We need a rear brake caliper for the new compact car, right-hand side first, about 400,000 a year. It has to work as the foot brake and also as the parking brake, with the hand brake cable clamping the same pads. The disc is solid, 272 mm across and 10 mm thick. New pads are 17 mm each, and their middle sits 110 mm from the wheel's centre. The carrier is settled: two sliding guide pins with M8 threads, 120 mm apart, on a line 17 mm further out than the middle of the pads. The caliper sits beside the axle, so one pin is above the other.

At 100 bar I want at least 10 kN on each pad, and nothing may leak or yield at 120 bar. The fluid is the usual glycol type. For parking, 600 N in the cable should give at least 10 kN; the ratchet on the hand lever in the car keeps the cable tight. The caliper has to follow 16 mm of total wear by itself, without the pads dragging when the brakes are off. Any garage must be able to fit new pads and bleed it with simple tools.

The hose is a stock one and comes in on the upper side. It has a female M10 x 1 end for flared 4.75 mm pipe. The cable is stock too, with a 13 mm ball on a 3.5 mm wire and a 15 mm sheath end, and it arrives from the side away from the wheel's centre. Keep everything, hose and cable ends included, within 185 mm along the line of the pins, 210 mm along the axle and 125 mm the other way. It's unsprung mass, so 2 kg at most without carrier and pads. Expect salt, grit and spray for years.

## Design

**What the brief fixes**

Pads and disc fill 17 + 10 + 17 = 44 mm. The guide pins let the housing slide, so one piston can push the inner pad while the housing moves back and pulls in the outer one. The hard part is the cable: it must work the same piston, wherever wear has left it.

**Design decisions**

1. **A 38 mm piston.** Its 1,134 mm² give 11.3 kN at 100 bar and 13.6 kN at 120 bar. A 36 mm piston would give 10.2 kN, almost no margin, and would thin the skirt round the 30 mm cavity from 4 to 3 mm. The cavity is needed for the wear adjuster.

2. **Balls turn cable pull into clamp force.**
   - With the lever 24° round, the wire pulls on an arm of 53.8 mm: 600 N × 53.8 mm = 32.3 N m. Three 6 mm balls roll up tracks with a lead of 14.4 mm per turn, so the push is 2π × 32.3 / 0.0144 = 14.1 kN before losses.
   - A plain screw of the same lead and radius, at a friction of 0.1, would give 32.3 / (9.5 mm × 0.350) = 9.7 kN, and a plain thrust face would take more. A finer lead would restore the force, but needs more lever swing.
   - The full 30° lifts the push rod 1.2 mm. The track ends stop the lever there, 0.3 mm before the rod meets its spring cage.
   - The thrust goes through a needle bearing into the rear wall: 14.1 kN over 356 mm² is 40 MPa on the aluminium.

3. **The lever lies flat behind the housing.** A lever standing back along the bore would need 106 + 44 + 61 = 211 mm, over the limit before its hook is counted. Flat, the caliper is 186 mm long. The hook's radius is 61 mm. A longer lever pulls more wire and pushes the cable seat outward, where 111 of the 125 mm are already used.

4. **A strut that grows as the pads wear.**
   - A nut in the piston runs on the push rod's four-start thread, 10 mm across with a lead of 8 mm. When the piston moves further than the thread's play, the nut's cone lifts, a 120 N spring pushes the nut through a ball bearing, and it spins forward until it seats again.
   - A single-start thread of the same 2 mm pitch has a lead angle of 4.0°, below the 5.9° friction angle at 0.1, and would not spin. Four starts give 15.8°.
   - When parked, the 25° cone must hold the nut still. At a friction of 0.1 it resists 0.1 × 10 / sin 25° = 2.4 N mm per newton, against 0.8 from the thread.

5. **Flexing must not count as wear.** The nut's sealed 9 mm nose sits in a vented pocket, so fluid presses the cone shut. The rod spring's 230 N holds the rod back for adjustment only up to (230 − 120) N / 63.6 mm² = 1.7 MPa, or 17 bar. Above that, rod and nut follow the piston together. Flexing at low pressure, estimated at 0.13 mm, is still taken up, so the thread has 0.4 mm of end play to leave the pads a gap.

6. **Seals.** The piston's square-cut seal is squeezed 15%. A chamfer on its groove lets it flex and draw the piston back. O-rings close the shaft and the nut's nose. All are EPDM, which suits glycol fluid. Outside the seals, boots keep salt and grit off piston, shaft and cable.

7. **An aluminium housing.** The same shape in iron would weigh about 2.7 times as much and take the caliper well past 2 kg. A356 is heat treated to T6. Six ribs stiffen the bridge, whose underside clears the disc by 4 mm. A window shows the inner pad. The fingers stand 41 mm apart, so boring tools reach the cylinder from the front.

8. **Hose and cable meet on one bracket.** The bracket sits on a 22 mm spigot and is held by one M6 screw. The cable's turning load puts 600 × 54.8 / 22.1 = 1.5 kN across that screw. Beside that screw's hole about 26 mm of the bracket's 4.5 mm sheet remain, and bend with at most 600 × 24.3 / 88 = 166 MPa. It also carries the lever's stop and the hose holder. A short pipe leads from the hose to the inlet, and the bleed port is on the upper side of the bore.

**Making 400,000 a year**

- **Housing:** gravity die cast round a steel core, then machined. It needs 2° of draft, stock on the seats and a 22 mm spot face for the flare-nut spanner.
- **Input shaft and push rod:** 16MnCr5, cold forged, tracks milled, plates case hardened and ground. The tracks have a 3.1 mm section radius, so the balls roll on the floor and not on the edges.
- **Piston:** C10C, cold extruded as a cup, turned, ground and hard chromed.
- **Adjuster nut:** 23MnB4, cold formed, then turned and threaded.
- **Lever, bracket and hose holder:** S355 strip from progressive dies, each in one thickness, zinc plated.
- **Spring cage, ball cage and washer:** DC01, pressed.
- **Springs:** the rod and torsion springs are coiled and stress relieved.
- **Seal, boots, cap and bellows:** moulded EPDM.
- **Bleed screw and tube nuts:** cold formed, threads rolled, plated.
- **Pipe:** cut, given its nuts, flared and bent.
- **Bought:** balls, bearings, bush, O-rings, wave spring, circlips, clips, bracket screw, lever nut, hose and cable.

**Assembly**

1. Press in the bush. Through the bore, add shaft O-ring, thrust race, needle cage and input shaft.
2. Add ball cage, balls, push rod, rod spring and spring cage, and seat the circlip.
3. Fit the piston seal and boot.
4. Load the piston with the nut and its O-ring, bearing, wave spring, washer and circlip, and wind it onto the rod.
5. Fit lever boot, bracket, screw, lever and nut, then hook in the torsion spring.
6. Fit bleed screw and cap, the pipe, and the hose end with its clip.
7. On the car, pass the cable through the bracket, clip it and hook in its ball.

**Check against the brief**

| Target | Verdict |
|---|---|
| 10 kN per pad at 100 bar | met, 11.3 kN |
| 120 bar, no leak or yield | to be tested; the bending stress in bridge and fingers at 13.6 kN must be worked out first; see also the seal groove below |
| 10 kN from 600 N in the cable | 14.1 kN before losses, about 12.5 kN estimated after them; to be tested |
| 16 mm of wear | met: 20 mm of travel, less 2 mm for new pads, leaves 18 mm |
| No drag | about 0.27 mm left in the thread by estimate; to be tested |
| Disc and pads | met: 46 mm with the piston home, for 44 mm |
| Guide pins, hose, cable | met: 8.5 mm holes 120 mm apart, 17 mm out from the bore's axis; M10 × 1 tube nut; 15.4 mm hole for the sheath end, hook for the 13 mm ball |
| Right-hand side | met ahead of the axle; behind it hose and bleed screw would point down, so the caliper must be mirrored; the buyer must say which |
| Garage work | met: two holes for a wind-back tool, 11 mm hexagons on the fittings |
| 185 × 210 × 125 mm | met, 166 × 186 × 111 mm |
| 2 kg | met, 1.8 kg |
| Salt, grit, spray | to be tested |

**Weak spots**

- The wall over the seal groove is only about 5 mm: 12 MPa × 21.8 / 5 = 52 MPa at 120 bar. The groove's sharp corners and repeated braking add to that, so peak stress and fatigue must be worked out before release. If they fail, the wall must grow, which adds mass.
- At the end of the piston's 20 mm of travel only 9 mm of full thread carries the parking load. The rod's teeth then shear at 14,100 / (π × 7.5 × 1.2 × 4.5) = 111 MPa, and hardened 16MnCr5 holds about 340.
- Beyond about 25° of lever travel the wire's sleeve squeezes the cable bellows solid. Whether parking stops short of that isn't shown: the flex at 12.5 kN has to be calculated and added to the 0.27 mm left in the thread. If the sum passes the 1.0 mm of lift at 25°, the bellows needs fewer folds; if it passes the full 1.2 mm, the housing must be stiffer.

design.py (build123d, millimetres) builds the pieces and their assembly, and ends with product, the parts list, where each made piece names the folder of its shop programs. Its other words: bodies: what moves as one, the first standing still; joins: how the copies of a body hold; joints: a tree, each at 0 in the pose drawn; holds_by: the pair that keeps a setting, or hand, or load; stops: copies that meet at the end of a range; couples: gears, screws, belts and cables; followers: pushed along until they touch; springs: their two ends; cables: drawn only; order: each copy with the way it comes from, and how far; show: about six seconds of the product at work; stands: false if it is held, hung or bolted down; mounted: what a wall, door or bench holds; comes_out: pulls right out; planet: wheels on a carrier; part_of: the larger machine; yearly: how many are made in a year; spec: the ratings, loads, sizes and flows of such a product. Part 1 of 2:

FILE: design.py
"""Rear floating brake caliper with a ball-ramp parking brake and a wear adjuster."""
from functools import cache
from math import cos, radians, sin, sqrt, tan

from build123d import *


# Places are measured from the bore's axis (x, z) and from the back of the ears (y); the disc lies toward +y.
AXIS_HEIGHT = 27
DRAFT = 2

# Housing
REAR, MOUTH, FINGER, FRONT = -40, 36, 88, 106
BRIDGE = 47.5  # half width
RIB_FIRST, RIB_PITCH, CHANNEL = 12, 15, 5.5
ROWS = [  # y, half width, parting height, belly half width and depth, deck height and fall, rib height and fall, channel floor
    (-48, 24.8, 13, 24.3, 24.3, 28.5, 12, 28.5, 12, 28.5),
    (-22, 25.2, 17, 24.6, 24.6, 33.5, 13, 33.5, 13, 33.5),
    (-10, 26, 17, 25, 25, 35, 14, 38, 18, 35),
    (-1, 27, 17, 25.5, 25.5, 38, 17, 44, 24, 35.5),
    (7, 42, 17, 26.5, 26.5, 42, 13, 48.5, 19, 36),
    (15, 47.5, 17, 27, 27, 44, 8, 53.5, 11, 36),
    (24, 47.5, 24.5, 27, 27, 45, 6, 59, 8, 36),
    (31, 47.5, 24.5, 27, 27, 45, 5, 58.5, 8, 36),
    (48, 47.5, 24.5, 27, 27, 45, 5, 55, 6.5, 36),
    (72, 47.5, 24.5, 36.5, 20, 45, 5, 54.5, 9, 36),
    (85, 47.5, 24.5, 36.5, 20, 45, 5, 53.5, 10.5, 36),
    (95, 47.5, 24.5, 36.5, 20, 47, 6, 53.5, 11, 52.5),
    (105, 47.5, 24.5, 36.5, 20, 47, 6, 53.5, 11, 52.5),
    (114, 47.5, 24.5, 36.5, 20, 42, 2, 43, 2, 42),
]
EAR_X, EAR_Z, EAR_T = 60, 17, 13
EAR_ROWS = [  # x, y from and to, z from and to
    (21, -6, 19, 0, 30), (27, -2.5, 16, 4, 32), (33, -0.5, 14, 6, 34), (40, 0, 13, 6.5, 35), (47, 0, 13, 6.5, 33.5), (54, 0, 13, 6.5, 30.5),
    (60, 0, 13, 6.5, 28), (64, 0, 13, 7.3, 26.7), (67, 0, 13, 9.2, 24.8), (69, 0.3, 12.7, 11.6, 22.4), (70, 0.9, 12.1, 13.8, 20.2), (70.4, 1.8, 11.2, 15.5, 18.5),
]
EAR_HOLE, EAR_SEAT, EAR_SINK = 8.5, 16, 1.2  # for the M8 guide pin bolts
PIN_SEAT = 19
ARCH_R, ARCH_Z, MOUTH_FILLET, FINGER_FILLET = 190, 30, 6, 10  # clears a 272 mm disc and its pads
FINGER_GAP = 41
SPIGOT_D, SPIGOT_H = 22, 4
SCREW_AT, SCREW_D = (3.5, 21.8), 6
SCREW_DEPTH = 14

# Bore, from the mouth inward: diameter and the y of each floor
BOOT_SEAT_D, BOOT_SEAT, BOOT_SEAT_W, BOOT_LIP_D = 46, 31, 3.2, 43
BORE_D, BORE_FLOOR = 38.08, -3
SEAL_GROOVE_D, SEAL_GROOVE, SEAL_GROOVE_W, ROLLBACK = 43.6, 23.8, 4.2, 0.4
CAGE_SEAT_D, CAGE_SEAT = 35, -12.5
CLIP_GROOVE_D, CLIP_GROOVE, CLIP_GROOVE_W = 37, -10.7, 1.6  # DIN 472 35 x 1.5
POCKET_D, POCKET = 29, -28
KEYWAY_W, KEYWAY_R, KEYWAY_FLOOR = 5.8, 17, -20
GLAND_D, GLAND_W, NECK_D = 18.2, 2.7, 15.1
BUSH_D, BUSH_L, SHAFT_D = 17, 8, 15
WIPER_SEAT_D, WIPER_SEAT_H = 19, 2
BACK = REAR - SPIGOT_H

# Ports: M10 x 1 with a cone seat, for flared pipe to ISO 4038
PORT_D, PORT_PITCH, PORT_THREAD, PORT_DRILL, PORT_DEPTH, PASSAGE = 10, 1, 9, 9, 11, 3.2
PORT_CONE = tan(radians(31))
INLET_AT, INLET_ANGLE, INLET_SPOT, INLET_BORE = (-17, -5.5, 30), 143, 22, 23  # the spot face takes an 11 mm flare-nut spanner
BLEED_AT, BLEED_ANGLE, BLEED_BOSS, BLEED_BORE = (36.5, -18.5, 0), -38, 16, 26
PIPE_D, PIPE_WALL, PIPE_BEND, FLARE_D, FLARE_H = 4.76, 0.7, 7.5, 7.1, 2.3
PIPE_ENDS, PIPE_CORNERS = (38, 40), [(-43, -27, 55), (-5, -28, 40)]
PIPE_BORE = PIPE_D - 2 * PIPE_WALL
FLARE_DEPTH = PORT_DEPTH + (PORT_DRILL - PIPE_BORE) / 2 * PORT_CONE
FITTING_AF, TUBE_NUT_NOSE, TUBE_NUT_HEX, TUBE_NUT_L, TUBE_NUT_BORE = 11, (8.4, 3), 12, 18, 5
BLEED_TIP, BLEED_NECK, BLEED_HEX, BLEED_L = 2, (8, 6), (15.5, 21), 32
BLEED_STEM, BLEED_GROOVE_D, BLEED_GROOVE, BLEED_CROSS = 7.4, 6, (24, 27.5), (2.5, 4)
BLEED_DEPTH = PORT_DEPTH + (PORT_DRILL - BLEED_TIP) / 2 * PORT_CONE
CAP_D, CAP_L = 12, 12.5

# Ball ramp
SWING, LIFT, ROD_ROOM = 30, 1.2, 1.5  # the tracks' ends stop the lever before the rod meets its cage
BALL_D, TRACK_R, TRACK_ENDS, PLATE_GAP = 6, 9.5, (-3, SWING / 2), 1
TRACK_PLAY = 0.1  # a track's section has a larger radius than the ball, which rolls on its floor, clear of its edges
BALL_CAGE_D, BALL_CAGE_T, BALL_CAGE_HOLE = 28.6, 0.6, 6.2
RAMP_LEAD = LIFT / SWING * 360
THRUST_D, RACE_T, NEEDLE_T = 28, 1, 2  # AS 1528 and AXK 1528
PLATE_D, PLATE_T = 28.4, 5.5
SHAFT_Y = POCKET + RACE_T + NEEDLE_T
ROD_Y = SHAFT_Y + PLATE_T + PLATE_GAP
JOURNAL_D, DRIVE_AF, DRIVE_L, STUD_D, LEVER_NUT_H, NUT_SINK = 14.97, 10, 3.6, 8, 8, 0.9
ROD_PLATE_D, LUG_W, LUG_R, LUG_ROOT = 27, 5, 16.4, 2.1
ROD_D, ROD_L, ROD_THREAD, ROD_RELIEF = 10, 43, 28, 3
ROD_LEAD, ROD_STARTS, ROD_CORE, NUT_CORE, NUT_MAJOR, THREAD_TIP = 8, 4, 7.5, 8, 10.5, 0.8  # Tr 10 x 8 P2, DIN 103, with thinned teeth: their end play leaves the pads their running clearance
ROD_PITCH = ROD_LEAD / ROD_STARTS
CAGE_T, CAGE_D, CAGE_RIM, CAGE_H, CAGE_HOLE, CAGE_BEND = 0.8, 23.6, 34.6, 17.3, 14.8, 1.2
CAGE_Y = ROD_Y + PLATE_T + ROD_ROOM
SPRING_D, SPRING_WIRE, SPRING_COILS, SPRING_FREE = 20.5, 2.5, 3, 28  # 230 N; holds the rod while the adjuster turns, up to 17 bar
SPRING_L = ROD_ROOM + CAGE_H - CAGE_T - 0.1

# Piston and adjuster, measured back from the piston's face
WEAR, WORN = 20, 16
PISTON_D, PISTON_L, PISTON_BORE = 38, 45, 30
PISTON_Y = BORE_FLOOR + PISTON_L + WORN
BOOT_GROOVE_D, BOOT_GROOVE, BOOT_GROOVE_W = 35, 2, 2.5
FACE_RECESS_D, FACE_RECESS = 28, 1.5
NOSE_D, NOSE_FLOOR, CONE_TOP, CONE_SMALL, CONE_LARGE = 9, 5, 13, 17.4, 22.6
CONE = 1 / tan(radians(25))  # holds three times the torque that the thread gives back
CONE_BASE = CONE_TOP + (CONE_LARGE - CONE_SMALL) / 2 * CONE
VENT_D, VENT_AT, WIND_D, WIND_R, WIND_DEPTH = 2, 6.2, 5, 11, 4
NUT_HEAD_D, NUT_HEAD, NUT_D, NUT_L, NUT_THREAD, NUT_DEPTH = 22, 20.5, 14, 48, 17, 31.5
NUT_TIP, NUT_RELIEF_D, NUT_RELIEF, NUT_GROOVE_D, NUT_GROOVE, NUT_GROOVE_W = 6.5, 10.6, 30.2, 6.5, 8.5, 2.1
NUT_NOSE_D, NUT_FRONT = NOSE_D - 0.1, CONE_TOP + 0.6
BEARING_BORE, BEARING_D, BEARING_H = 15, 28, 9  # ISO 104, as a 51102
WAVES, WAVE_T, WAVE_H = 3, 0.3, 1.4  # nested, 120 N together
WAVE_STACK = WAVE_H + (WAVES - 1) * WAVE_T
NUT_SEAT_D, NUT_SEAT = BEARING_BORE - 0.02, 4
WASHER_D, WASHER_HOLE, WASHER_T = 29.6, 17, 1.5
RETAINER = NUT_HEAD + BEARING_H + WAVE_STACK + WASHER_T
RETAINER_GROOVE_D, RETAINER_T, RETAINER_W = 31.4, 1.2, 1.3  # DIN 472 30 x 1.2
SEAL_W, SEAL_H, RUBBER, STRETCH = 3, 3.3, 0.9, 0.94

# Lever: along its arm and across it
SHEET_T, BEND_R, K_FACTOR = 4, 3.2, 0.38
LEVER_Y, LEVER_ANGLE = -50, -18
DRIVE_END, RELIEF_D, RELIEF_W = LEVER_Y - SHAFT_Y, 6.4, 1.3  # the stud's thread relief
STUD_END = DRIVE_END - SHEET_T - LEVER_NUT_H - 1
HUB_R, LEVER_TOP, LEVER_BOTTOM, NECK_BOTTOM = 14, 15, -11, -3
CRANK_AT, CRANK_ANGLE, CRANK = 39.5, 45, 7.3
HOOK_AT, CURL_AT, CURL_FLAT, HOOK_L = (60.7, 0.3), 64.2, 4.1, 15.7
HOOK_GAP = 2 * BEND_R + CURL_FLAT
NIPPLE_D, SLEEVE_D, SLEEVE_L, WIRE_D = 13, 6, 21, 3.5
SEAT_R = sqrt((NIPPLE_D / 2) ** 2 - (HOOK_GAP / 2) ** 2)
CABLE_Y = LEVER_Y - CRANK - SHEET_T - HOOK_GAP / 2
LEG_HOLE, LEVER_LEG = 4.5, (28, -3.5)

# Bracket: its cable seat leans, and is measured along the lean and square to it
BRACKET_T, BRACKET_R = 4.5, 3.6
SEAT_ANGLE, SEAT_HEIGHT, SEAT_SPAN, SEAT_END_R = 27, 42.5, (16, 65), 14
CABLE_AT, CABLE_HOLE, FERRULE_D, FERRULE_H = 51.5, 15.4, 15, 18.5
SHEATH_D, SHEATH_STUB = 11, 4.5
SOCKET = 14
RING_R, UPRIGHT, BRACKET_LEG = 16.5, (-7, 23.5), (14.5, 41)
STOP_X, STOP_W, STOP_L = 18.5, 9, 7
STOP_Z = (LEVER_BOTTOM + STOP_X * sin(radians(LEVER_ANGLE))) / cos(radians(LEVER_ANGLE))

# Hose and its holder
HOSE_AT, HOSE_ANGLE, HOSE_D, HOSE_NOSE_D, HOSE_NOSE = (45, -23, 48.5), -23.5, 10.5, 14, 16
HOSE_END_L, HOLDER_T, HOLDER_W = 38, 2, 24  # the holder is welded behind the bracket
E_CLIP_GROOVE, E_CLIP_T, CLIP_PLAY = 12, 1.3, 0.25  # DIN 6799 12

# Torsion spring, and the bellows, which leans with the wire
COIL_AT, COIL_R, COIL_TURNS, COIL_PITCH, COIL_WIRE, COIL_Y, LEG_BEND = (-17, 21), 8, 2.5, 3.4, 3.2, -58.2, 6.5
LEG_STRAIGHT, COIL_PRELOAD = (19, 17), 10
LEG_LEAN, LEG_PROUD = 10, 1.5
BELLOWS_AT, BELLOWS_D, FOLDS, FOLD_PITCH, CUFF_D, CUFF_L, TIP_D, TIP_L = 16.5, 14.5, 6, 3.4, 10.5, 6.5, 8, 8

UP = (Align.CENTER, Align.CENTER, Align.MIN)
DOWN = (Align.CENTER, Align.CENTER, Align.MAX)


def turned(point, angle):
    return tuple(Vector(*point).rotate(Axis.Z, angle))[:2]


def heading(angle):
    """A direction square to the bore, at this angle above +x."""
    return Vector(cos(radians(angle)), 0, sin(radians(angle)))


def behind(point, y):
    return Vector(point[0], y, point[1])


ALONG = Plane((0, 0, 0), (1, 0, 0), (0, 1, 0))
INLET = Plane(INLET_AT, (0, 1, 0), heading(INLET_ANGLE))
BLEED = Plane(BLEED_AT, (0, 0, 1), (*turned((1, 0), BLEED_ANGLE), 0))
HOSE = Plane(HOSE_AT, (0, 1, 0), heading(HOSE_ANGLE))
CABLE = Plane(behind(turned((CABLE_AT, SEAT_HEIGHT), SEAT_ANGLE), CABLE_Y), (0, 1, 0), heading(SEAT_ANGLE + 90))
HOOK = behind(turned(HOOK_AT, LEVER_ANGLE), CABLE_Y)
NOSE = CABLE.offset(-BELLOWS_AT - CUFF_L / 2).origin
PULL = (NOSE - HOOK).normalized()


def spun(profile, about=Plane.XY):
    """Revolves (radius, height) corners about a plane's z."""
    with BuildPart(mode=Mode.PRIVATE) as body:
        with BuildSketch(Plane.XZ):
            Polygon(*profile, align=None)
        revolve(axis=Axis.Z)
    return about.location * body.part


def outline(corners):
    """A face from corners (x, y, radius); a corner without a radius stays sharp."""
    face = Face(Wire.make_polygon([c[:2] for c in corners]))
    for x, y, *radius in corners:
        if radius:
            face = face.fillet_2d(radius[0], [face.vertices().sort_by_distance((x, y, 0))[0]])
    return face if face.normal_at().Z > 0 else -face


def allowance(angle, t=SHEET_T, radius=BEND_R):
    return radians(abs(angle)) * (radius + K_FACTOR * t)


def folded(blank, bends, t=SHEET_T, radius=BEND_R):
    """Folds a flat blank. A bend is the middle of its first edge, the way to its flap, its width and its angle."""
    sheet = Solid.extrude(blank, (0, 0, t))
    for start, way, width, angle in reversed(bends):
        frame, length = Plane((*start, 0), (*turned((1, 0), way), 0), (0, 0, 1)), allowance(angle, t, radius)
        zone = Solid.make_box(length, width + 1, t + 2, frame.shift_origin(frame.from_local_coords((0, -width / 2 - 0.5, 0))).offset(-1))
        base, flap = (sheet - zone).solids().sort_by_distance(frame.from_local_coords((-1, 0, t / 2)))
        hinge = Axis(frame.from_local_coords((0, 0, t + radius if angle > 0 else -radius)), frame.y_dir * (-1 if angle > 0 else 1))
        root = Face(Wire.make_polygon([frame.from_local_coords((0, y * width / 2, z)) for y, z in ((-1, 0), (1, 0), (1, t), (-1, t))]))
        sheet = base + Solid.revolve(root, abs(angle), hinge) + flap.translate(frame.x_dir * -length).rotate(hinge, abs(angle))
    return sheet


# Housing
def row_at(y):
    """The sizes of the housing's section at y, eased round the rows."""
    def straight(y):
        a, b = next(pair for pair in zip(ROWS, ROWS[1:]) if y <= pair[1][0])
        return [p + (q - p) * (y - a[0]) / (b[0] - a[0]) for p, q in zip(a[1:], b[1:])]
    steps = [(a + b) / 2 for a in range(-4, 5) for b in range(-4, 5)]
    return [sum(sizes) / len(steps) for sizes in zip(*(straight(y + step) for step in steps))]


def section(y):
    half, parting, belly, depth, deck, deck_fall, rib, rib_fall, floor = row_at(y)
    keys = [(0, floor, 0)]
    for k, across in enumerate([CHANNEL, *(RIB_FIRST + n * RIB_PITCH / 2 for n in range(5))]):
        share = 1 - (1 - across / BRIDGE) ** (BRIDGE / half) ** 0.7
        top, fall = (floor, deck_fall / 2) if k == 0 else (rib, rib_fall) if k % 2 else (deck, deck_fall)
        keys.append((share * half, top - fall * share**2, -2 * fall * share / half))
    curves, lean = [], tan(radians(DRAFT))
    for (x0, z0, s0), (x1, z1, s1) in zip(keys, keys[1:]):
        reach = (x1 - x0) * (0.35 + 0.4 * min(abs(z1 - z0 - (s0 + s1) / 2 * (x1 - x0)) / 8, 1))
        curves.append([(x0, z0), (x0 + reach, z0 + s0 * reach), (x1 - reach, z1 - s1 * reach), (x1, z1)])
    x, z, slope = keys[-1]
    rise = z - parting
    reach = min((half - x) * 0.9, rise / 4)
    curves.append([(x, z), (x + reach, z + slope * reach), (half - lean * rise * 0.75, parting + rise * 0.75), (half, parting)])
    curves.append([(half, parting), (half - lean * parting * 0.4, parting * 0.6), (belly + lean * parting * 0.6, parting * 0.6), (belly, 0)])
    curves.append([(belly, 0), (belly - lean * depth * 0.55, -depth * 0.55), (belly * 0.56, -depth), (0, -depth)])
    curves += [[(-x, z) for x, z in reversed(curve)] for curve in reversed(curves)]
    return Wire([Edge.make_bezier(*[(x, y, z) for x, z in curve]) for curve in curves])


def ears():
    sections = []
    for x, back, front, low, high in EAR_ROWS:
        quarters = [[(y, EAR_Z), (y + way * abs(z - EAR_Z) * tan(radians(DRAFT)), z), ((back + front) / 2, z)][::order]
                    for y, way, z, order in ((back, 1, high, 1), (front, -1, high, -1), (front, -1, low, 1), (back, 1, low, -1))]
        sections.append(Wire([Edge.make_bezier(*[(x, y, z) for y, z in quarter], weights=[1, 3, 1]) for quarter in quarters]))
    ear = Solid.make_loft(sections)
    return [ear, ear.mirror(Plane.YZ)]


def throat(stock=0.0):
    """The room for disc and pads, under the bridge's arch."""
    low = ARCH_R - 70
    corners = [(low, MOUTH + stock), (ARCH_R, MOUTH + stock, MOUTH_FILLET), (ARCH_R, FINGER - stock, FINGER_FILLET), (low, FINGER - stock)]
    return Pos(0, 0, ARCH_Z - ARCH_R) * Solid.revolve(outline(corners).rotate(Axis.Y, -40), 100, Axis((0, 0, 0), (0, -1, 0)))


def window():
    with BuildPart(mode=Mode.PRIVATE) as hole:
        for z, half, start, end in ((22, 6, 39, 72), (62, 7.5, 18, 76)):
            with BuildSketch(Plane.XY.offset(z)), Locations((0, (start + end) / 2)):
                RectangleRounded(2 * half, end - start, 5)
        loft()
    return hole.part


def finger_gap():
    with BuildPart(mode=Mode.PRIVATE) as gap:
        for y, half in ((FINGER - 8, FINGER_GAP / 2), (FRONT + 22, FINGER_GAP / 2 + 1.5)):
            with BuildSketch(Plane.XZ.offset(-y)):
                with BuildLine():
                    Polyline((half, 0), (half, -30), (-half, -30), (-half, 0))
                    ThreePointArc((half, 0), (0, half), (-half, 0))
                make_face()
        loft()
    return gap.part


def keyways(end=CAGE_SEAT + 1):
    with BuildPart(mode=Mode.PRIVATE) as ways:
        with BuildSketch(ALONG.offset(KEYWAY_FLOOR)), PolarLocations(KEYWAY_R - 3, 3, 90):
            RectangleRounded(6, KEYWAY_W, 1)
        extrude(amount=end - KEYWAY_FLOOR, taper=-1)
    return ways.part


@cache
def housing_body():
    """The outside of the casting, before its throat and bores."""
    lean = tan(radians(DRAFT)) * 60
    parting = row_at(FRONT)[1]
    with BuildPart() as body:
        add(Solid.make_loft([section(y) for y in range(BACK - 4, FRONT + 3, 2)]))
        add(ears())
        add(spun([(0, 0), (BLEED_BOSS / 2 - 1, 0), (BLEED_BOSS / 2, -1), (BLEED_BOSS / 2 + 0.8, -24), (0, -24)], about=BLEED.offset(1)))
        with BuildSketch(Plane.YZ):
            Polygon((FRONT, parting), (FRONT - lean, parting - 60), (FRONT + 9, parting - 60), (FRONT + 9, parting + 60), (FRONT - lean, parting + 60), align=None)
        extrude(amount=60, both=True, mode=Mode.SUBTRACT)
        add([window(), finger_gap()], mode=Mode.SUBTRACT)
    return body.part


def port(bore, spot=0.0):
    """A threaded port with a cone seat, its passage and its spot face."""
    seat = PORT_DEPTH + (PORT_DRILL - PASSAGE) / 2 * PORT_CONE
    mouth = [(0, 40), (spot / 2, 40), (spot / 2, 0)] if spot else [(0, 0)]
    return [*mouth, (PORT_D / 2, 0), (PORT_D / 2, -PORT_THREAD), (PORT_DRILL / 2, -PORT_THREAD), (PORT_DRILL / 2, -PORT_DEPTH),
            (PASSAGE / 2, -seat), (PASSAGE / 2, -bore), (0, -bore - PASSAGE / 2 * PORT_CONE)]


def stepped(*steps):
    """The corners of a stepped hole or shaft from (diameter, from, to)."""
    return [(0, steps[0][1]), *[(d / 2, z) for d, *ends in steps for z in ends], (0, steps[-1][2])]


@cache
def make_housing():
    groove_end, bush_end = SEAL_GROOVE + SEAL_GROOVE_W, BACK + WIPER_SEAT_H + BUSH_L
    bore = stepped((WIPER_SEAT_D, BACK, BACK + WIPER_SEAT_H), (BUSH_D, BACK + WIPER_SEAT_H, bush_end), (NECK_D, bush_end, POCKET - GLAND_W),
                   (GLAND_D, POCKET - GLAND_W, POCKET), (POCKET_D, POCKET, CAGE_SEAT), (CAGE_SEAT_D, CAGE_SEAT, CLIP_GROOVE),
                   (CLIP_GROOVE_D, CLIP_GROOVE, CLIP_GROOVE + CLIP_GROOVE_W), (CAGE_SEAT_D, CLIP_GROOVE + CLIP_GROOVE_W, BORE_FLOOR),
                   (BORE_D, BORE_FLOOR, SEAL_GROOVE), (SEAL_GROOVE_D, SEAL_GROOVE, groove_end), (BORE_D, groove_end, BOOT_SEAT),
                   (BOOT_SEAT_D, BOOT_SEAT, BOOT_SEAT + BOOT_SEAT_W), (BOOT_LIP_D, BOOT_SEAT + BOOT_SEAT_W, MOUTH + 1))
    with BuildPart() as housing:
        add(housing_body())
        add(throat(), mode=Mode.SUBTRACT)
        split(bisect_by=ALONG.offset(REAR))
        with Locations(ALONG.offset(REAR)):
            Cylinder(SPIGOT_D / 2, SPIGOT_H, align=DOWN)
        add([spun(bore, about=ALONG), keyways()], mode=Mode.SUBTRACT)
        with Locations(ALONG.offset(groove_end)):
            Cone(BORE_D / 2 + ROLLBACK, BORE_D / 2 - ROLLBACK, 2 * ROLLBACK, align=UP, mode=Mode.SUBTRACT)  # lets the seal flex and draw the piston back
        for side in (-1, 1):
            add(spun(stepped((EAR_SEAT, -1, EAR_SINK), (EAR_HOLE, EAR_SINK, EAR_T - EAR_SINK), (PIN_SEAT, EAR_T - EAR_SINK, EAR_T + 1)),
                     about=ALONG.shift_origin((side * EAR_X, 0, EAR_Z))), mode=Mode.SUBTRACT)
        add(spun(stepped((SCREW_D, REAR, REAR + SCREW_DEPTH), (SCREW_D - 1, REAR + SCREW_DEPTH, REAR + SCREW_DEPTH + 2)),
                 about=ALONG.shift_origin(behind(SCREW_AT, 0))), mode=Mode.SUBTRACT)
        add([spun(port(INLET_BORE, INLET_SPOT), about=INLET), spun(port(BLEED_BORE, BLEED_BOSS + 4), about=BLEED)], mode=Mode.SUBTRACT)
    return housing.part

# Parking brake and adjuster
def tracks():
    """Three ball tracks that rise out of a plate whose face is z = 0."""
    low, high = (RAMP_LEAD * angle / 360 for angle in TRACK_ENDS)
    with BuildPart(mode=Mode.PRIVATE) as track:
        with BuildLine():
            path = Helix(RAMP_LEAD, high - low, TRACK_R, center=(0, 0, PLATE_GAP / 2 + TRACK_PLAY + low))
        with BuildSketch(Plane(path @ 0, z_dir=path % 0)):
            Circle(BALL_D / 2 + TRACK_PLAY)
        sweep(is_frenet=True)
    ends = [Plane(path @ k, z_dir=path % k * way).location * Solid.make_sphere(BALL_D / 2 + TRACK_PLAY, angle1=0) for k, way in ((0, -1), (1, 1))]
    return [Rot(0, 0, turn + TRACK_ENDS[0]) * shape for turn in (0, 120, 240) for shape in (track.part, *ends)]


def shaft_profile(stock=0.0, stud=STUD_D):
    drive, r, corner = DRIVE_END - DRIVE_L, JOURNAL_D / 2 + stock, DRIVE_AF * 0.69
    return [(0, STUD_END), (3.2, STUD_END), (stud / 2, STUD_END + stud / 2 - 3.2), (stud / 2, drive), (corner, drive), (corner, DRIVE_END),
            (JOURNAL_D / 2 - 0.3, DRIVE_END), (r, DRIVE_END + 1), (r, -stock), (PLATE_D / 2, -stock), (PLATE_D / 2, PLATE_T), (0, PLATE_T)]


def make_input_shaft():
    with BuildPart() as shaft:
        add(flatted(shaft_profile(), DRIVE_AF, DRIVE_END - DRIVE_L, DRIVE_END, 4))
        add(Pos(0, 0, DRIVE_END - DRIVE_L - RELIEF_W) * make_ring(STUD_D + 1, RELIEF_D, RELIEF_W), mode=Mode.SUBTRACT)
        for cut in tracks():
            add(Pos(0, 0, PLATE_T) * cut, mode=Mode.SUBTRACT)
    return shaft.part


def rod_plate():
    with BuildSketch(mode=Mode.PRIVATE) as plate:
        Circle(ROD_PLATE_D / 2)
        with PolarLocations(LUG_R - 3, 3, 90):
            RectangleRounded(6, LUG_W, 1)
        fillet([v for v in plate.vertices() if abs(Vector(v).length - ROD_PLATE_D / 2) < 0.01 and v.X < ROD_PLATE_D / 2 - 0.01], LUG_ROOT)
    return plate.face()


def thread_grooves(root, crest, start, end):
    """The turns of the adjuster's trapezoidal groove that reach between two heights; one passes +x at start."""
    mouth = THREAD_TIP + abs(crest - root) * tan(radians(15))
    with BuildPart(mode=Mode.PRIVATE) as turn:
        with BuildLine():
            Helix(ROD_LEAD, ROD_LEAD, ROD_D / 2)
        with BuildSketch(Plane.XZ):
            add(outline([(root / 2, -THREAD_TIP / 2), (root / 2, THREAD_TIP / 2), (crest / 2, mouth / 2), (crest / 2, -mouth / 2)]))
        sweep(is_frenet=True)
    return [Pos(0, 0, start + k * ROD_PITCH) * turn.part for k in range(-ROD_STARTS, int((end - start) / ROD_PITCH) + 2)]


def rod_stem():
    return [(ROD_D / 2 + 1, PLATE_T), (ROD_D / 2, PLATE_T + 2), (ROD_D / 2, ROD_L - 1.5), (ROD_D / 2 - 1.5, ROD_L), (0, ROD_L)]


@cache
def make_push_rod():
    start = ROD_L - ROD_THREAD
    with BuildPart() as thread:
        add(spun([(0, PLATE_T), *rod_stem()]))
        split(bisect_by=Plane.XY.offset(start))
        for groove in thread_grooves(ROD_CORE, ROD_D + 0.4, start, ROD_L):
            add(groove, mode=Mode.SUBTRACT)
    with BuildPart() as rod:
        extrude(rod_plate(), PLATE_T)
        add(spun([(0, PLATE_T), *rod_stem()[:2], *stepped((ROD_D, PLATE_T + 2, start - ROD_RELIEF), (ROD_CORE - 0.1, start - ROD_RELIEF, start))[2:]]))
        add(thread.part)
        for cut in tracks():
            add(Rot(180, 0, 0) * cut, mode=Mode.SUBTRACT)
    return rod.part


def cage_side(inside, rim, hole):
    """One surface of the spring cage, as corners from its top to its flange."""
    t = 0 if inside else CAGE_T
    wall, top = CAGE_D / 2 - CAGE_T + t, CAGE_H - CAGE_T + t
    return [(hole, top), (wall, top, CAGE_BEND + t), (wall, t, CAGE_BEND + CAGE_T - t), (rim, t)]


def make_spring_cage():
    with BuildPart() as cage:
        with BuildSketch(Plane.XZ):
            add(outline(cage_side(True, CAGE_RIM / 2, CAGE_HOLE / 2) + cage_side(False, CAGE_RIM / 2, CAGE_HOLE / 2)[::-1]))
        revolve(axis=Axis.Z)
    return cage.part


def make_ring(outer, inner, height):
    with BuildPart() as ring:
        Cylinder(outer / 2, height, align=UP)
        Hole(inner / 2)
    return ring.part


def make_ball_cage():
    with BuildPart() as cage:
        Cylinder(BALL_CAGE_D / 2, BALL_CAGE_T)
        with PolarLocations(TRACK_R, 3):
            Hole(BALL_CAGE_HOLE / 2)
    return cage.part


def make_rod_spring():
    return make_ring(SPRING_D, SPRING_D - 2 * SPRING_WIRE, SPRING_L)


def piston_profile(stock=0.0):
    r, bore = PISTON_D / 2, PISTON_BORE / 2
    return [(0, -FACE_RECESS), (FACE_RECESS_D / 2, -FACE_RECESS), (FACE_RECESS_D / 2 + 0.5, 0), (r - 0.5, 0), (r + stock, -0.5 - stock), (r + stock, 2.5 + 3 * stock - PISTON_L), (r - 0.8, -PISTON_L),
            (bore, -PISTON_L), (bore, -CONE_BASE), (CONE_LARGE / 2, -CONE_BASE), (CONE_SMALL / 2, -CONE_TOP), (NOSE_D / 2 + 0.4, -CONE_TOP), (NOSE_D / 2, 0.8 - CONE_TOP),
            (NOSE_D / 2, -NOSE_FLOOR), (0, -NOSE_FLOOR)]


def make_piston():
    with BuildPart() as piston:
        add(spun(piston_profile()))
        add(Pos(0, 0, -BOOT_GROOVE - BOOT_GROOVE_W) * make_ring(PISTON_D + 1, BOOT_GROOVE_D, BOOT_GROOVE_W), mode=Mode.SUBTRACT)
        with Locations((0, 0, -RETAINER - RETAINER_T)):
            Cylinder(RETAINER_GROOVE_D / 2, RETAINER_W, align=UP, mode=Mode.SUBTRACT)
        with GridLocations(2 * WIND_R, 0, 2, 1):
            Hole(WIND_D / 2, WIND_DEPTH)  # for the wind-back tool
        with Locations(Plane((0, -PISTON_D / 2, -VENT_AT), z_dir=(0, -1, 0))):
            Hole(VENT_D / 2, PISTON_D / 2 - 2)  # vents the nut's pocket
    return piston.part


def nut_profile(stock=0.0):
    nose, head, seat = NUT_NOSE_D / 2 + stock, NUT_HEAD_D / 2, NUT_SEAT_D / 2 + stock
    return [(0, -NUT_TIP), (NUT_NOSE_D / 2 - 0.3, -NUT_TIP), (nose, -NUT_TIP - 0.5 - 2 * stock), (nose, -NUT_FRONT), (CONE_SMALL / 2 + (NUT_FRONT - CONE_TOP) / CONE, -NUT_FRONT),
            (head, -CONE_TOP - (head - CONE_SMALL / 2) * CONE), (head, -NUT_HEAD),
            (seat, -NUT_HEAD), (seat, -NUT_HEAD - NUT_SEAT + 2 * stock), (NUT_D / 2, -NUT_HEAD - NUT_SEAT - 1), (NUT_D / 2, -NUT_L + 0.5), (NUT_D / 2 - 0.5, -NUT_L), (0, -NUT_L)]


def nut_phase():
    """How far inside the nut's open end a tooth of the rod passes +x."""
    return (ROD_Y + ROD_L - ROD_THREAD + ROD_PITCH / 2 - PISTON_Y + NUT_L) % ROD_PITCH


@cache
def make_adjuster_nut():
    with BuildPart() as nut:
        add(spun(nut_profile()))
        add(Pos(0, 0, -NUT_GROOVE - NUT_GROOVE_W) * make_ring(NOSE_D, NUT_GROOVE_D, NUT_GROOVE_W), mode=Mode.SUBTRACT)
        add(spun(stepped((NUT_CORE, 0, NUT_THREAD), (NUT_RELIEF_D, NUT_THREAD, NUT_RELIEF), (NUT_CORE, NUT_RELIEF, NUT_DEPTH)), Plane.XY.offset(-NUT_L)), mode=Mode.SUBTRACT)
        for groove in thread_grooves(NUT_MAJOR, NUT_CORE - 0.4, nut_phase() - ROD_PITCH - NUT_L, NUT_THREAD - NUT_L):
            add(groove, mode=Mode.SUBTRACT)
    return nut.part


def make_adjuster_washer():
    return make_ring(WASHER_D, WASHER_HOLE, WASHER_T)


# Rubber pieces
def piston_seal_section():
    return Pos(SEAL_GROOVE_D / 2 - SEAL_H / 2, SEAL_W / 2) * Rectangle(SEAL_H, SEAL_W)


def make_piston_seal():
    return revolved(piston_seal_section())


def skin(middle, radius, *beads):
    """The section of a thin rubber wall along a zigzag, with its beads."""
    with BuildSketch(mode=Mode.PRIVATE) as wall:
        with BuildLine():
            FilletPolyline(*middle, radius=radius)
            offset(amount=RUBBER / 2)
        make_face()
        for bead in beads:
            add(outline(bead))
    return wall.sketch


def revolved(face):
    with BuildPart() as body:
        with BuildSketch(Plane.XZ):
            add(face)
        revolve(axis=Axis.Z)
    return body.part


def piston_boot_section():
    """The outer bead lies behind the housing's lip, where the piston traps it."""
    seat, root, valley, peak = BOOT_SEAT_D / 2 + 0.3, BOOT_GROOVE_D / 2 - 0.6, PISTON_D / 2 + 1, PISTON_D / 2 + 6
    end, start, bead = PISTON_Y - BOOT_SEAT - BOOT_GROOVE, MOUTH - BOOT_SEAT, (-0.2, BOOT_SEAT_W + 0.2)
    folds = [(valley if k % 2 == 0 else peak, start + 1 + k * (end - start - 2.5) / 6) for k in range(6)]
    return skin([(valley, 2), *folds, (valley - 0.5, end - 1.2), (root + 1, end - 1.2)], 0.8,
                [(valley - 0.7, bead[0]), (seat, bead[0]), (seat, bead[1]), (valley - 0.7, bead[1])],
                [(root, end), (root, end - BOOT_GROOVE_W), (root + 3, end - BOOT_GROOVE_W), (root + 3, end)])


def make_piston_boot():
    return revolved(piston_boot_section())


def lever_boot_section():
    seat, lip, high = WIPER_SEAT_D / 2 + 0.1, JOURNAL_D / 2 * STRETCH, BACK + WIPER_SEAT_H - LEVER_Y
    neck = high - WIPER_SEAT_H - 1
    return outline([(lip, high - 0.4), (seat - 0.9, high - 0.4), (seat - 0.9, high), (seat, high), (seat, neck), (seat + 1.6, -0.6), (seat + 0.6, -0.6), (seat - 1.1, neck), (lip, neck + 1.5)])


def make_lever_boot():
    return revolved(lever_boot_section())


def bellows_section():
    peak, valley, end = (BELLOWS_D - RUBBER) / 2, CUFF_D / 2 - 0.3, CUFF_L + FOLDS * FOLD_PITCH
    middle = [(peak - 1, CUFF_L - 1)]
    for k in range(FOLDS):
        z = CUFF_L + k * FOLD_PITCH
        middle += [(valley, z - 0.1), (valley, z + 1.1)] * (k > 0) + [(peak, z + 1.4), (peak, z + FOLD_PITCH - 0.3)]
    return skin([(valley + 1, CUFF_L - 1), (valley + 1, CUFF_L + 1.2), *middle[1:], (WIRE_D / 2 + 1, end + 0.5)], 0.55,
                [(CUFF_D / 2 * STRETCH, 0), (BELLOWS_D / 2, 0, 0.5), (BELLOWS_D / 2, CUFF_L, 1), (CUFF_D / 2 * STRETCH, CUFF_L)],
                [(WIRE_D / 2, end - 0.3), (TIP_D / 2, end - 0.3), (TIP_D / 2, end + TIP_L, 1.2), (WIRE_D / 2, end + TIP_L)])


def make_cable_bellows():
    return revolved(bellows_section())


def bleed_profile(shank=PORT_D):
    neck, neck_l = BLEED_NECK
    return [(0, 0), (BLEED_TIP / 2, 0), (neck / 2, (neck - BLEED_TIP) / 2 * PORT_CONE), (neck / 2, neck_l), (shank / 2, neck_l + (shank - neck) / 2), (shank / 2, BLEED_HEX[0]),
            *hex_band(*BLEED_HEX), (BLEED_STEM / 2, BLEED_HEX[1]), (BLEED_STEM / 2, BLEED_L - 2.5), (2.7, BLEED_L), (0, BLEED_L)]


def bleed_cap_section():
    r, bore, lip = CAP_D / 2, BLEED_STEM / 2, BLEED_GROOVE_D / 2 * STRETCH
    start, end, top = (z - BLEED_HEX[1] for z in (*BLEED_GROOVE, BLEED_L))
    return outline([(0, top), (0, CAP_L), (r, CAP_L, 1.5), (r, 8.5), (r - 0.5, 8), (r, 7.5), (r, 5), (r - 0.7, 4), (r - 0.7, 0.3, 0.5), (bore, 0.3),
                    (bore, start), (lip, start + 1), (lip, end - 0.4), (bore, end), (bore, top)])


def make_bleed_cap():
    return revolved(bleed_cap_section())


# Fluid fittings
def hexagon(af, start, end):
    with BuildPart(mode=Mode.PRIVATE) as prism:
        with BuildSketch(Plane.XY.offset(start)):
            RegularPolygon(af / 2, 6, major_radius=False)
        extrude(amount=end - start)
    return prism.part


def flatted(profile, af, start, end, sides=6):
    """A turned shape whose band from start to end has flats."""
    with BuildPart(mode=Mode.PRIVATE) as body:
        add(spun(profile))
        with BuildSketch(Plane.XY.offset(start)):
            Circle(af)
            RegularPolygon(af / 2, sides, major_radius=False, rotation=45 * (sides == 4), mode=Mode.SUBTRACT)
        extrude(amount=end - start, mode=Mode.SUBTRACT)
    return body.part


def hex_band(start, end):
    """The corners of a fitting's chamfered hexagon."""
    flat, corner = FITTING_AF / 2 - 0.1, FITTING_AF * 0.57
    return [(flat, start), (corner, start + 0.5), (corner, end - 0.5), (flat, end)]


def make_bleed_screw():
    with BuildPart() as screw:
        add(flatted(bleed_profile(), FITTING_AF, *BLEED_HEX))
        add(Pos(0, 0, BLEED_GROOVE[0]) * make_ring(PORT_D, BLEED_GROOVE_D, BLEED_GROOVE[1] - BLEED_GROOVE[0]), mode=Mode.SUBTRACT)  # holds the cap
        tip = BLEED_CROSS[1] - 0.6
        add(spun([(0, BLEED_L), (PASSAGE / 2, BLEED_L), (PASSAGE / 2, tip), (0, tip - PASSAGE / 2 * PORT_CONE)]), mode=Mode.SUBTRACT)
        with Locations((0, 0, BLEED_CROSS[1])):
            Cylinder(BLEED_CROSS[0] / 2, PORT_D, rotation=(0, 90, 0), mode=Mode.SUBTRACT)
    return screw.part


def tube_nut_outside(shank=PORT_D):
    nose, nose_l = TUBE_NUT_NOSE
    return [(nose / 2, 0), (nose / 2, nose_l), (shank / 2, nose_l + (shank - nose) / 2), (shank / 2, TUBE_NUT_HEX), *hex_band(TUBE_NUT_HEX, TUBE_NUT_L)]


def make_tube_nut():
    with BuildPart() as nut:
        add(flatted([(0, 0), *tube_nut_outside(), (0, TUBE_NUT_L)], FITTING_AF, TUBE_NUT_HEX, TUBE_NUT_L))
        Hole(TUBE_NUT_BORE / 2)
    return nut.part


def pipe_points(extra=0.0):
    start, end = INLET.offset(-FLARE_DEPTH), HOSE.offset(FLARE_DEPTH - HOSE_NOSE)
    return [start.offset(-extra).origin, start.offset(PIPE_ENDS[0]).origin, *map(Vector, PIPE_CORNERS), end.offset(-PIPE_ENDS[1]).origin, end.offset(extra).origin]


def bent_pipe(points):
    with BuildPart() as pipe:
        with BuildLine() as path:
            FilletPolyline(*points, radius=PIPE_BEND)
        with BuildSketch(Plane(points[0], z_dir=points[1] - points[0])):
            Circle(PIPE_D / 2)
            Circle(PIPE_BORE / 2, mode=Mode.SUBTRACT)
        sweep(path=path.line)
    return pipe.part


def make_pipe():
    points = pipe_points()
    flare = [(PIPE_BORE / 2, 0), (FLARE_D / 2, (FLARE_D - PIPE_BORE) / 2 * PORT_CONE), (FLARE_D / 2, FLARE_H), (PIPE_BORE / 2, FLARE_H)]
    with BuildPart() as pipe:
        add(bent_pipe(pipe_points(-FLARE_H)))
        for end, towards in ((points[0], points[1]), (points[-1], points[-2])):
            add(spun(flare, about=Plane(end, z_dir=towards - end)))
    return pipe.part


# Lever, bracket and spring
def lever_stations():
    """Where the crank's two bends and the curl's two start along the flat blank."""
    angle, middle = radians(CRANK_ANGLE), BEND_R + SHEET_T / 2
    slope = (CRANK - 2 * middle * (1 - cos(angle))) / sin(angle)
    second = CRANK_AT + allowance(CRANK_ANGLE) + slope
    curl = second + allowance(CRANK_ANGLE) + CURL_AT - (CRANK_AT + 2 * middle * sin(angle) + slope * cos(angle))
    return CRANK_AT, second, curl, curl + allowance(90) + CURL_FLAT


def lever_bends():
    edges, angles = (LEVER_BOTTOM, NECK_BOTTOM, *[HOOK_AT[1] + SEAT_R] * 2), (CRANK_ANGLE, -CRANK_ANGLE, 90, 90)
    return [((start, (LEVER_TOP + edge) / 2), 0, LEVER_TOP - edge, angle) for start, edge, angle in zip(lever_stations(), edges, angles)]


def lever_blank():
    first, second, curl, last = lever_stations()
    back = last + allowance(90)
    neck, seat, top = first + allowance(CRANK_ANGLE), CURL_AT - HOOK_AT[0] + SEAT_R, HOOK_AT[1] + SEAT_R
    with BuildSketch() as blank:
        add(outline([(0, LEVER_TOP), (0, LEVER_BOTTOM), (neck + 1.5, LEVER_BOTTOM, 2), (second - 1.5, NECK_BOTTOM, 2), (curl - seat, NECK_BOTTOM, 2), (curl - seat, top, SEAT_R),
                     (back + seat, top, SEAT_R), (back + seat, NECK_BOTTOM, 3), (back + HOOK_L, NECK_BOTTOM, 4.5), (back + HOOK_L, 10, 6), (back + 3, LEVER_TOP, 6)]))
        with Locations((0, LEVER_TOP - HUB_R - 0.5)):
            Circle(HUB_R + 0.5)
        fillet(blank.vertices().sort_by_distance((8, LEVER_BOTTOM, 0))[0], 8)
        RectangleRounded(DRIVE_AF + 0.2, DRIVE_AF + 0.2, 0.5, rotation=-LEVER_ANGLE, mode=Mode.SUBTRACT)
        with Locations(LEVER_LEG):
            Circle(LEG_HOLE / 2, mode=Mode.SUBTRACT)
    return blank.face()


def make_lever():
    return folded(lever_blank(), lever_bends())


def bracket_bends():
    left, right = SEAT_SPAN
    start = SEAT_HEIGHT - BRACKET_T - BRACKET_R
    return [(turned(((left + right) / 2, start), SEAT_ANGLE), SEAT_ANGLE + 90, right - left, 90),
            ((STOP_X - BRACKET_T - BRACKET_R, STOP_Z - STOP_W / 2), 0, STOP_W, 90)]


def bracket_holes():
    flat = SEAT_HEIGHT - BRACKET_T - BRACKET_R + allowance(90, BRACKET_T, BRACKET_R) + REAR - BRACKET_T - BRACKET_R - CABLE_Y
    return [((0, 0), SPIGOT_D + 0.3), (SCREW_AT, SCREW_D + 0.6), (turned((CABLE_AT, flat), SEAT_ANGLE), CABLE_HOLE)]


def bracket_blank():
    left, right = SEAT_SPAN
    start = SEAT_HEIGHT - BRACKET_T - BRACKET_R
    end, tab = start + allowance(90, BRACKET_T, BRACKET_R), STOP_X - BRACKET_T - BRACKET_R + allowance(90, BRACKET_T, BRACKET_R) + STOP_L
    reach = end + REAR - BRACKET_T - BRACKET_R - CABLE_Y + SEAT_END_R
    lean = lambda along, up, radius: (*turned((along, up), SEAT_ANGLE), radius)
    with BuildSketch() as blank:
        add(outline([(UPRIGHT[0], 26, 6), (-RING_R, 8, RING_R), (-RING_R, -RING_R + 2, 13), (0, STOP_Z - 1, 6), (8, STOP_Z - STOP_W, 5), (tab, STOP_Z - STOP_W, 2), (tab, STOP_Z, 2),
                     (4.5, STOP_Z, 2), (UPRIGHT[1], -3, 8), (UPRIGHT[1], 25, 15), lean(right, start - 5, 8), lean(right, reach, SEAT_END_R), lean(CABLE_AT - 8, reach, SEAT_END_R),
                     lean(left, end + 1.5, 3), lean(left, start - 4.5, 9)]))
        for centre, d in bracket_holes():
            with Locations(centre):
                Circle(d / 2, mode=Mode.SUBTRACT)
    return blank.face()


def make_bracket():
    with BuildPart() as bracket:
        add(folded(bracket_blank(), bracket_bends(), BRACKET_T, BRACKET_R))
        with Locations((*BRACKET_LEG, BRACKET_T + 1)):
            Hole(LEG_HOLE / 2, BRACKET_T + 2)
    return bracket.part


def holder_hole():
    return allowance(90, HOLDER_T, HOLDER_T) + HOSE_AT[1] - REAR - 2 * HOLDER_T, 0


def holder_bends():
    return [((0, 0), 0, HOLDER_W, 90)]

def holder_blank():
    half, end = HOLDER_W / 2, holder_hole()[0] + HOLDER_W / 2
    with BuildSketch() as blank:
        add(outline([(end, -half, half - 1), (end, half, half - 1), (-29.5, half, 4), (-28.5, -4, 8), (-17, -7, 8), (-4, -half, 5)]))
        with Locations(holder_hole()):
            Circle(HOSE_NOSE_D / 2 + 0.2, mode=Mode.SUBTRACT)
    return blank.face()


def make_hose_holder():
    return folded(holder_blank(), holder_bends(), HOLDER_T, HOLDER_T)


def spring_coil():
    helix = Plane(behind(COIL_AT, COIL_Y), (0, 0, -1), (0, 1, 0)).location * Edge.make_helix(COIL_PITCH, COIL_TURNS * COIL_PITCH, COIL_R)
    return Edge.make_spline([helix @ (k / 30) for k in range(31)], [(-helix.length / 30, 0, 0), (helix.length / 30, 0, 0)], parameters=list(range(31)), scale=False)


def spring_legs():
    """The corners of the two legs from the coil to the tips, which lean outward, so that the preload hooks them in their holes."""
    lever, bracket = behind(turned(LEVER_LEG, LEVER_ANGLE), LEVER_Y), behind(BRACKET_LEG, REAR)
    apart = Vector(lever.X - bracket.X, 0, lever.Z - bracket.Z).normalized()
    legs = []
    for root, straight, hole, way in zip((spring_coil() @ 0, spring_coil() @ 1), LEG_STRAIGHT, (lever, bracket), (apart, -apart)):
        edge, lean = hole + way * (LEG_HOLE - COIL_WIRE - 0.1) / 2, way * tan(radians(LEG_LEAN)) + (0, 1, 0)
        legs.append([root, root + (straight, 0, 0), edge + lean * (root.Y - hole.Y), edge + lean * LEG_PROUD])
    return legs


def make_torsion_spring():
    front, back = spring_legs()
    with BuildPart() as spring:
        with BuildLine() as path:
            FilletPolyline(*front[::-1], radius=LEG_BEND)
            add(spring_coil())
            FilletPolyline(*back, radius=LEG_BEND)
        with BuildSketch(Plane(front[-1], z_dir=front[-2] - front[-1])):
            Circle(COIL_WIRE / 2)
        sweep(path=path.wire())
    return spring.part


# Bought pieces
def make_cable_end():
    clip, nose, cuff = -BRACKET_T - E_CLIP_T - CLIP_PLAY, -BELLOWS_AT, CUFF_D / 2
    barb = [(cuff, nose - 2.5), (cuff + 0.4, nose - 2.5), (cuff, nose - 4.5)]  # holds the bellows
    with BuildPart() as end:
        add(revolved(outline([(0, FERRULE_H), (8.2, FERRULE_H, 3), (9.2, 5), (10.2, 2), (10.2, 0), (FERRULE_D / 2, 0), (FERRULE_D / 2, -BRACKET_T), (E_CLIP_GROOVE / 2, -BRACKET_T), (E_CLIP_GROOVE / 2, clip),
                              (FERRULE_D / 2, clip), (FERRULE_D / 2, nose, 1), (cuff, nose), *barb, (cuff, nose - CUFF_L + 0.5), (0, nose - CUFF_L + 0.5)])))
        with Locations((0, 0, FERRULE_H)):
            CounterBoreHole(WIRE_D / 2 + 0.5, SHEATH_D / 2, SOCKET)
    return end.part


def make_cable_sheath():
    return make_ring(SHEATH_D, WIRE_D + 1, SOCKET + SHEATH_STUB)


def make_cable_nipple():
    with BuildPart() as nipple:
        Sphere(NIPPLE_D / 2)
        Cylinder(SLEEVE_D / 2, SLEEVE_L, align=UP)
        chamfer(nipple.edges().sort_by(Axis.Z)[-1], 0.6)
    return nipple.part


def make_hose_end():
    clip = -HOLDER_T - E_CLIP_T - CLIP_PLAY
    with BuildPart() as end:
        add(spun(stepped((HOSE_NOSE_D, -HOSE_NOSE, clip), (E_CLIP_GROOVE, clip, -HOLDER_T), (HOSE_NOSE_D, -HOLDER_T, 18), (HOSE_NOSE_D + 0.5, 18, HOSE_END_L))))
        add(hexagon(17, 0, 6))
        add(spun(port(60), about=Plane((0, 0, -HOSE_NOSE), z_dir=(0, 0, -1))), mode=Mode.SUBTRACT)
    return end.part


def make_hose():
    return make_ring(HOSE_D, PASSAGE, 15)


def make_lever_nut():
    with BuildPart() as nut:
        add(hexagon(13, 0, LEVER_NUT_H))
        Cone(20, 6.2, LEVER_NUT_H, align=UP, mode=Mode.INTERSECT)
        add(spun([(0, 0), (8.95, 0), (8.95, 1.2), (6.5, 2.3), (0, 2.3)]))
        with Locations((0, 0, LEVER_NUT_H)):
            CounterSinkHole(STUD_D / 2, STUD_D / 2 + 0.3, counter_sink_angle=90)
        Cone(STUD_D / 2 + 0.4, STUD_D / 2, NUT_SINK, align=UP, mode=Mode.SUBTRACT)
    return nut.part


def make_bracket_screw():
    with BuildPart() as screw:
        Cylinder(5, 6, align=UP)
        chamfer(screw.edges().sort_by(Axis.Z)[-1], 0.5)
        Cylinder(SCREW_D / 2, 16, align=DOWN)
        add(hexagon(5, 2.7, 6), mode=Mode.SUBTRACT)
    return screw.part


def make_circlip(groove, t, width, lug, gap):
    r = groove / 2
    with BuildPart() as clip:
        with BuildSketch():
            Circle(r)
            with Locations((0, -0.2 * width)):
                Circle(r - 0.8 * width, mode=Mode.SUBTRACT)
            with PolarLocations(r - lug / 2, 2, -109, 76):
                Circle(lug / 2 - 0.05)
                Circle(1.2, mode=Mode.SUBTRACT)
            Rectangle(gap, groove, align=(Align.CENTER, Align.MAX), mode=Mode.SUBTRACT)
        extrude(amount=t)
    return clip.part


def make_e_clip():
    with BuildPart() as clip:
        with BuildSketch():
            Circle(11.5)
            Circle(E_CLIP_GROOVE / 2, mode=Mode.SUBTRACT)
            Polygon((0, -4.8), (12, -6), (12, 6), (0, 4.8), align=None, mode=Mode.SUBTRACT)
        extrude(amount=E_CLIP_T)
    return clip.part


def make_wave_spring():
    rise = (WAVE_H - WAVE_T) / 2
    rims = [Edge.make_spline([(*turned((r, 0), a), rise + rise * cos(radians(3 * a))) for a in range(0, 360, 10)], periodic=True) for r in (11.5, 13.8)]
    return Solid.extrude(Face.make_surface_from_curves(*rims), (0, 0, WAVES * WAVE_T))


def make_o_ring(bore, cord):
    return Torus((bore + cord) / 2, cord / 2)


FLOOR = Location((0, 0, AXIS_HEIGHT))


def on_axis(y, turn=0):
    """A piece whose z runs along the bore, toward the disc."""
    return FLOOR * ALONG.offset(y).location * Rot(0, 0, turn)


def on_back(y, turn=0, at=(0, 0)):
    """A piece whose z runs away from the disc."""
    return FLOOR * Location(behind(at, y), (90, 0, turn))


def on(plane, offset=0, flip=0):
    return FLOOR * plane.offset(offset).location * Rot(flip, 0, 0)


def place(point):
    return [round(v, 3) for v in Vector(point) + FLOOR.position]


if __name__ == "__main__":
    ball, tube_nut, e_clip = Sphere(BALL_D / 2), make_tube_nut(), make_e_clip()
    holder_at = HOSE.offset(-2 * HOLDER_T).origin
    assembly = Compound(children=[
        FLOOR * make_housing(),  # Housing-1
        on_axis(BACK + WIPER_SEAT_H) * make_ring(BUSH_D, SHAFT_D, BUSH_L),  # Bush-1
        on_axis(POCKET - GLAND_W / 2) * make_o_ring(14.5, 2),  # Shaft O-ring-1
        on_axis(POCKET) * make_ring(THRUST_D, SHAFT_D + 0.1, RACE_T),  # Thrust race-1
        on_axis(POCKET + RACE_T) * make_ring(THRUST_D, SHAFT_D + 0.1, NEEDLE_T),  # Needle cage-1
        on_axis(SHAFT_Y) * make_input_shaft(),  # Input shaft-1
        *[on_axis(ROD_Y - PLATE_GAP / 2, turn) * Pos(TRACK_R, 0, 0) * ball for turn in (0, 120, 240)],  # Ball
        on_axis(ROD_Y - PLATE_GAP / 2) * make_ball_cage(),  # Ball cage-1
        on_axis(ROD_Y) * make_push_rod(),  # Push rod-1
        on_axis(ROD_Y + PLATE_T) * make_rod_spring(),  # Rod spring-1
        on_axis(CAGE_Y) * make_spring_cage(),  # Spring cage-1
        on_axis(CAGE_Y + CAGE_T) * make_circlip(CLIP_GROOVE_D, 1.5, 3.4, 5.4, 6.8),  # Housing circlip-1
        on_axis(SEAL_GROOVE + SEAL_GROOVE_W - SEAL_W) * make_piston_seal(),  # Piston seal-1
        on_axis(PISTON_Y) * make_piston(),  # Piston-1
        on_axis(PISTON_Y) * make_adjuster_nut(),  # Adjuster nut-1
        on_axis(PISTON_Y - NUT_GROOVE - NUT_GROOVE_W / 2) * make_o_ring(6.5, 1.5),  # Nut O-ring-1
        on_axis(PISTON_Y - NUT_HEAD - BEARING_H / 2) * make_ring(BEARING_D, BEARING_BORE, BEARING_H / 2),  # Bearing race-1
        on_axis(PISTON_Y - NUT_HEAD - BEARING_H) * make_ring(BEARING_D, BEARING_BORE + 1, BEARING_H / 2),  # Bearing seat-1
        on_axis(PISTON_Y - RETAINER + WASHER_T) * make_wave_spring(),  # Wave spring-1
        on_axis(PISTON_Y - RETAINER) * make_adjuster_washer(),  # Adjuster washer-1
        on_axis(PISTON_Y - RETAINER - RETAINER_T) * make_circlip(RETAINER_GROOVE_D, RETAINER_T, 3, 4.8, 5.6),  # Piston circlip-1
        on_axis(BOOT_SEAT) * make_piston_boot(),  # Piston boot-1
        on_axis(LEVER_Y) * make_lever_boot(),  # Lever boot-1
        on_back(REAR) * make_bracket(),  # Bracket-1
        on_back(REAR - BRACKET_T, 0, SCREW_AT) * make_bracket_screw(),  # Bracket screw-1
        FLOOR * Plane((holder_at.X, REAR, holder_at.Z), HOSE.z_dir, (0, 1, 0)).location * make_hose_holder(),  # Hose holder-1
        on_back(LEVER_Y, LEVER_ANGLE) * make_lever(),  # Lever-1
        on_back(LEVER_Y - SHEET_T) * make_lever_nut(),  # Lever nut-1
        FLOOR * make_torsion_spring(),  # Torsion spring-1
        on(BLEED, -BLEED_DEPTH) * make_bleed_screw(),  # Bleed screw-1
        on(BLEED, BLEED_HEX[1] - BLEED_DEPTH) * make_bleed_cap(),  # Bleed cap-1
        FLOOR * make_pipe(),  # Pipe-1
        on(INLET, FLARE_H - FLARE_DEPTH) * tube_nut,  # Tube nut-1
        on(HOSE, FLARE_DEPTH - FLARE_H - HOSE_NOSE, 180) * tube_nut,  # Tube nut-2
        on(HOSE) * make_hose_end(),  # Hose end-1
        on(HOSE, HOSE_END_L) * make_hose(),  # Hose-1
        on(HOSE, -HOLDER_T - E_CLIP_T) * Rot(0, 0, 180) * e_clip,  # E-clip-1
        on(CABLE) * make_cable_end(),  # Cable end-1
        on(CABLE, FERRULE_H - SOCKET) * make_cable_sheath(),  # Cable sheath-1
        on(CABLE, -BRACKET_T - E_CLIP_T) * e_clip,  # E-clip-2
        on(Plane(NOSE, (0, 1, 0), -PULL), 0.6 - CUFF_L / 2) * make_cable_bellows(),  # Cable bellows-1
        on(Plane(HOOK, (0, 1, 0), PULL)) * make_cable_nipple(),  # Cable nipple-1
    ])
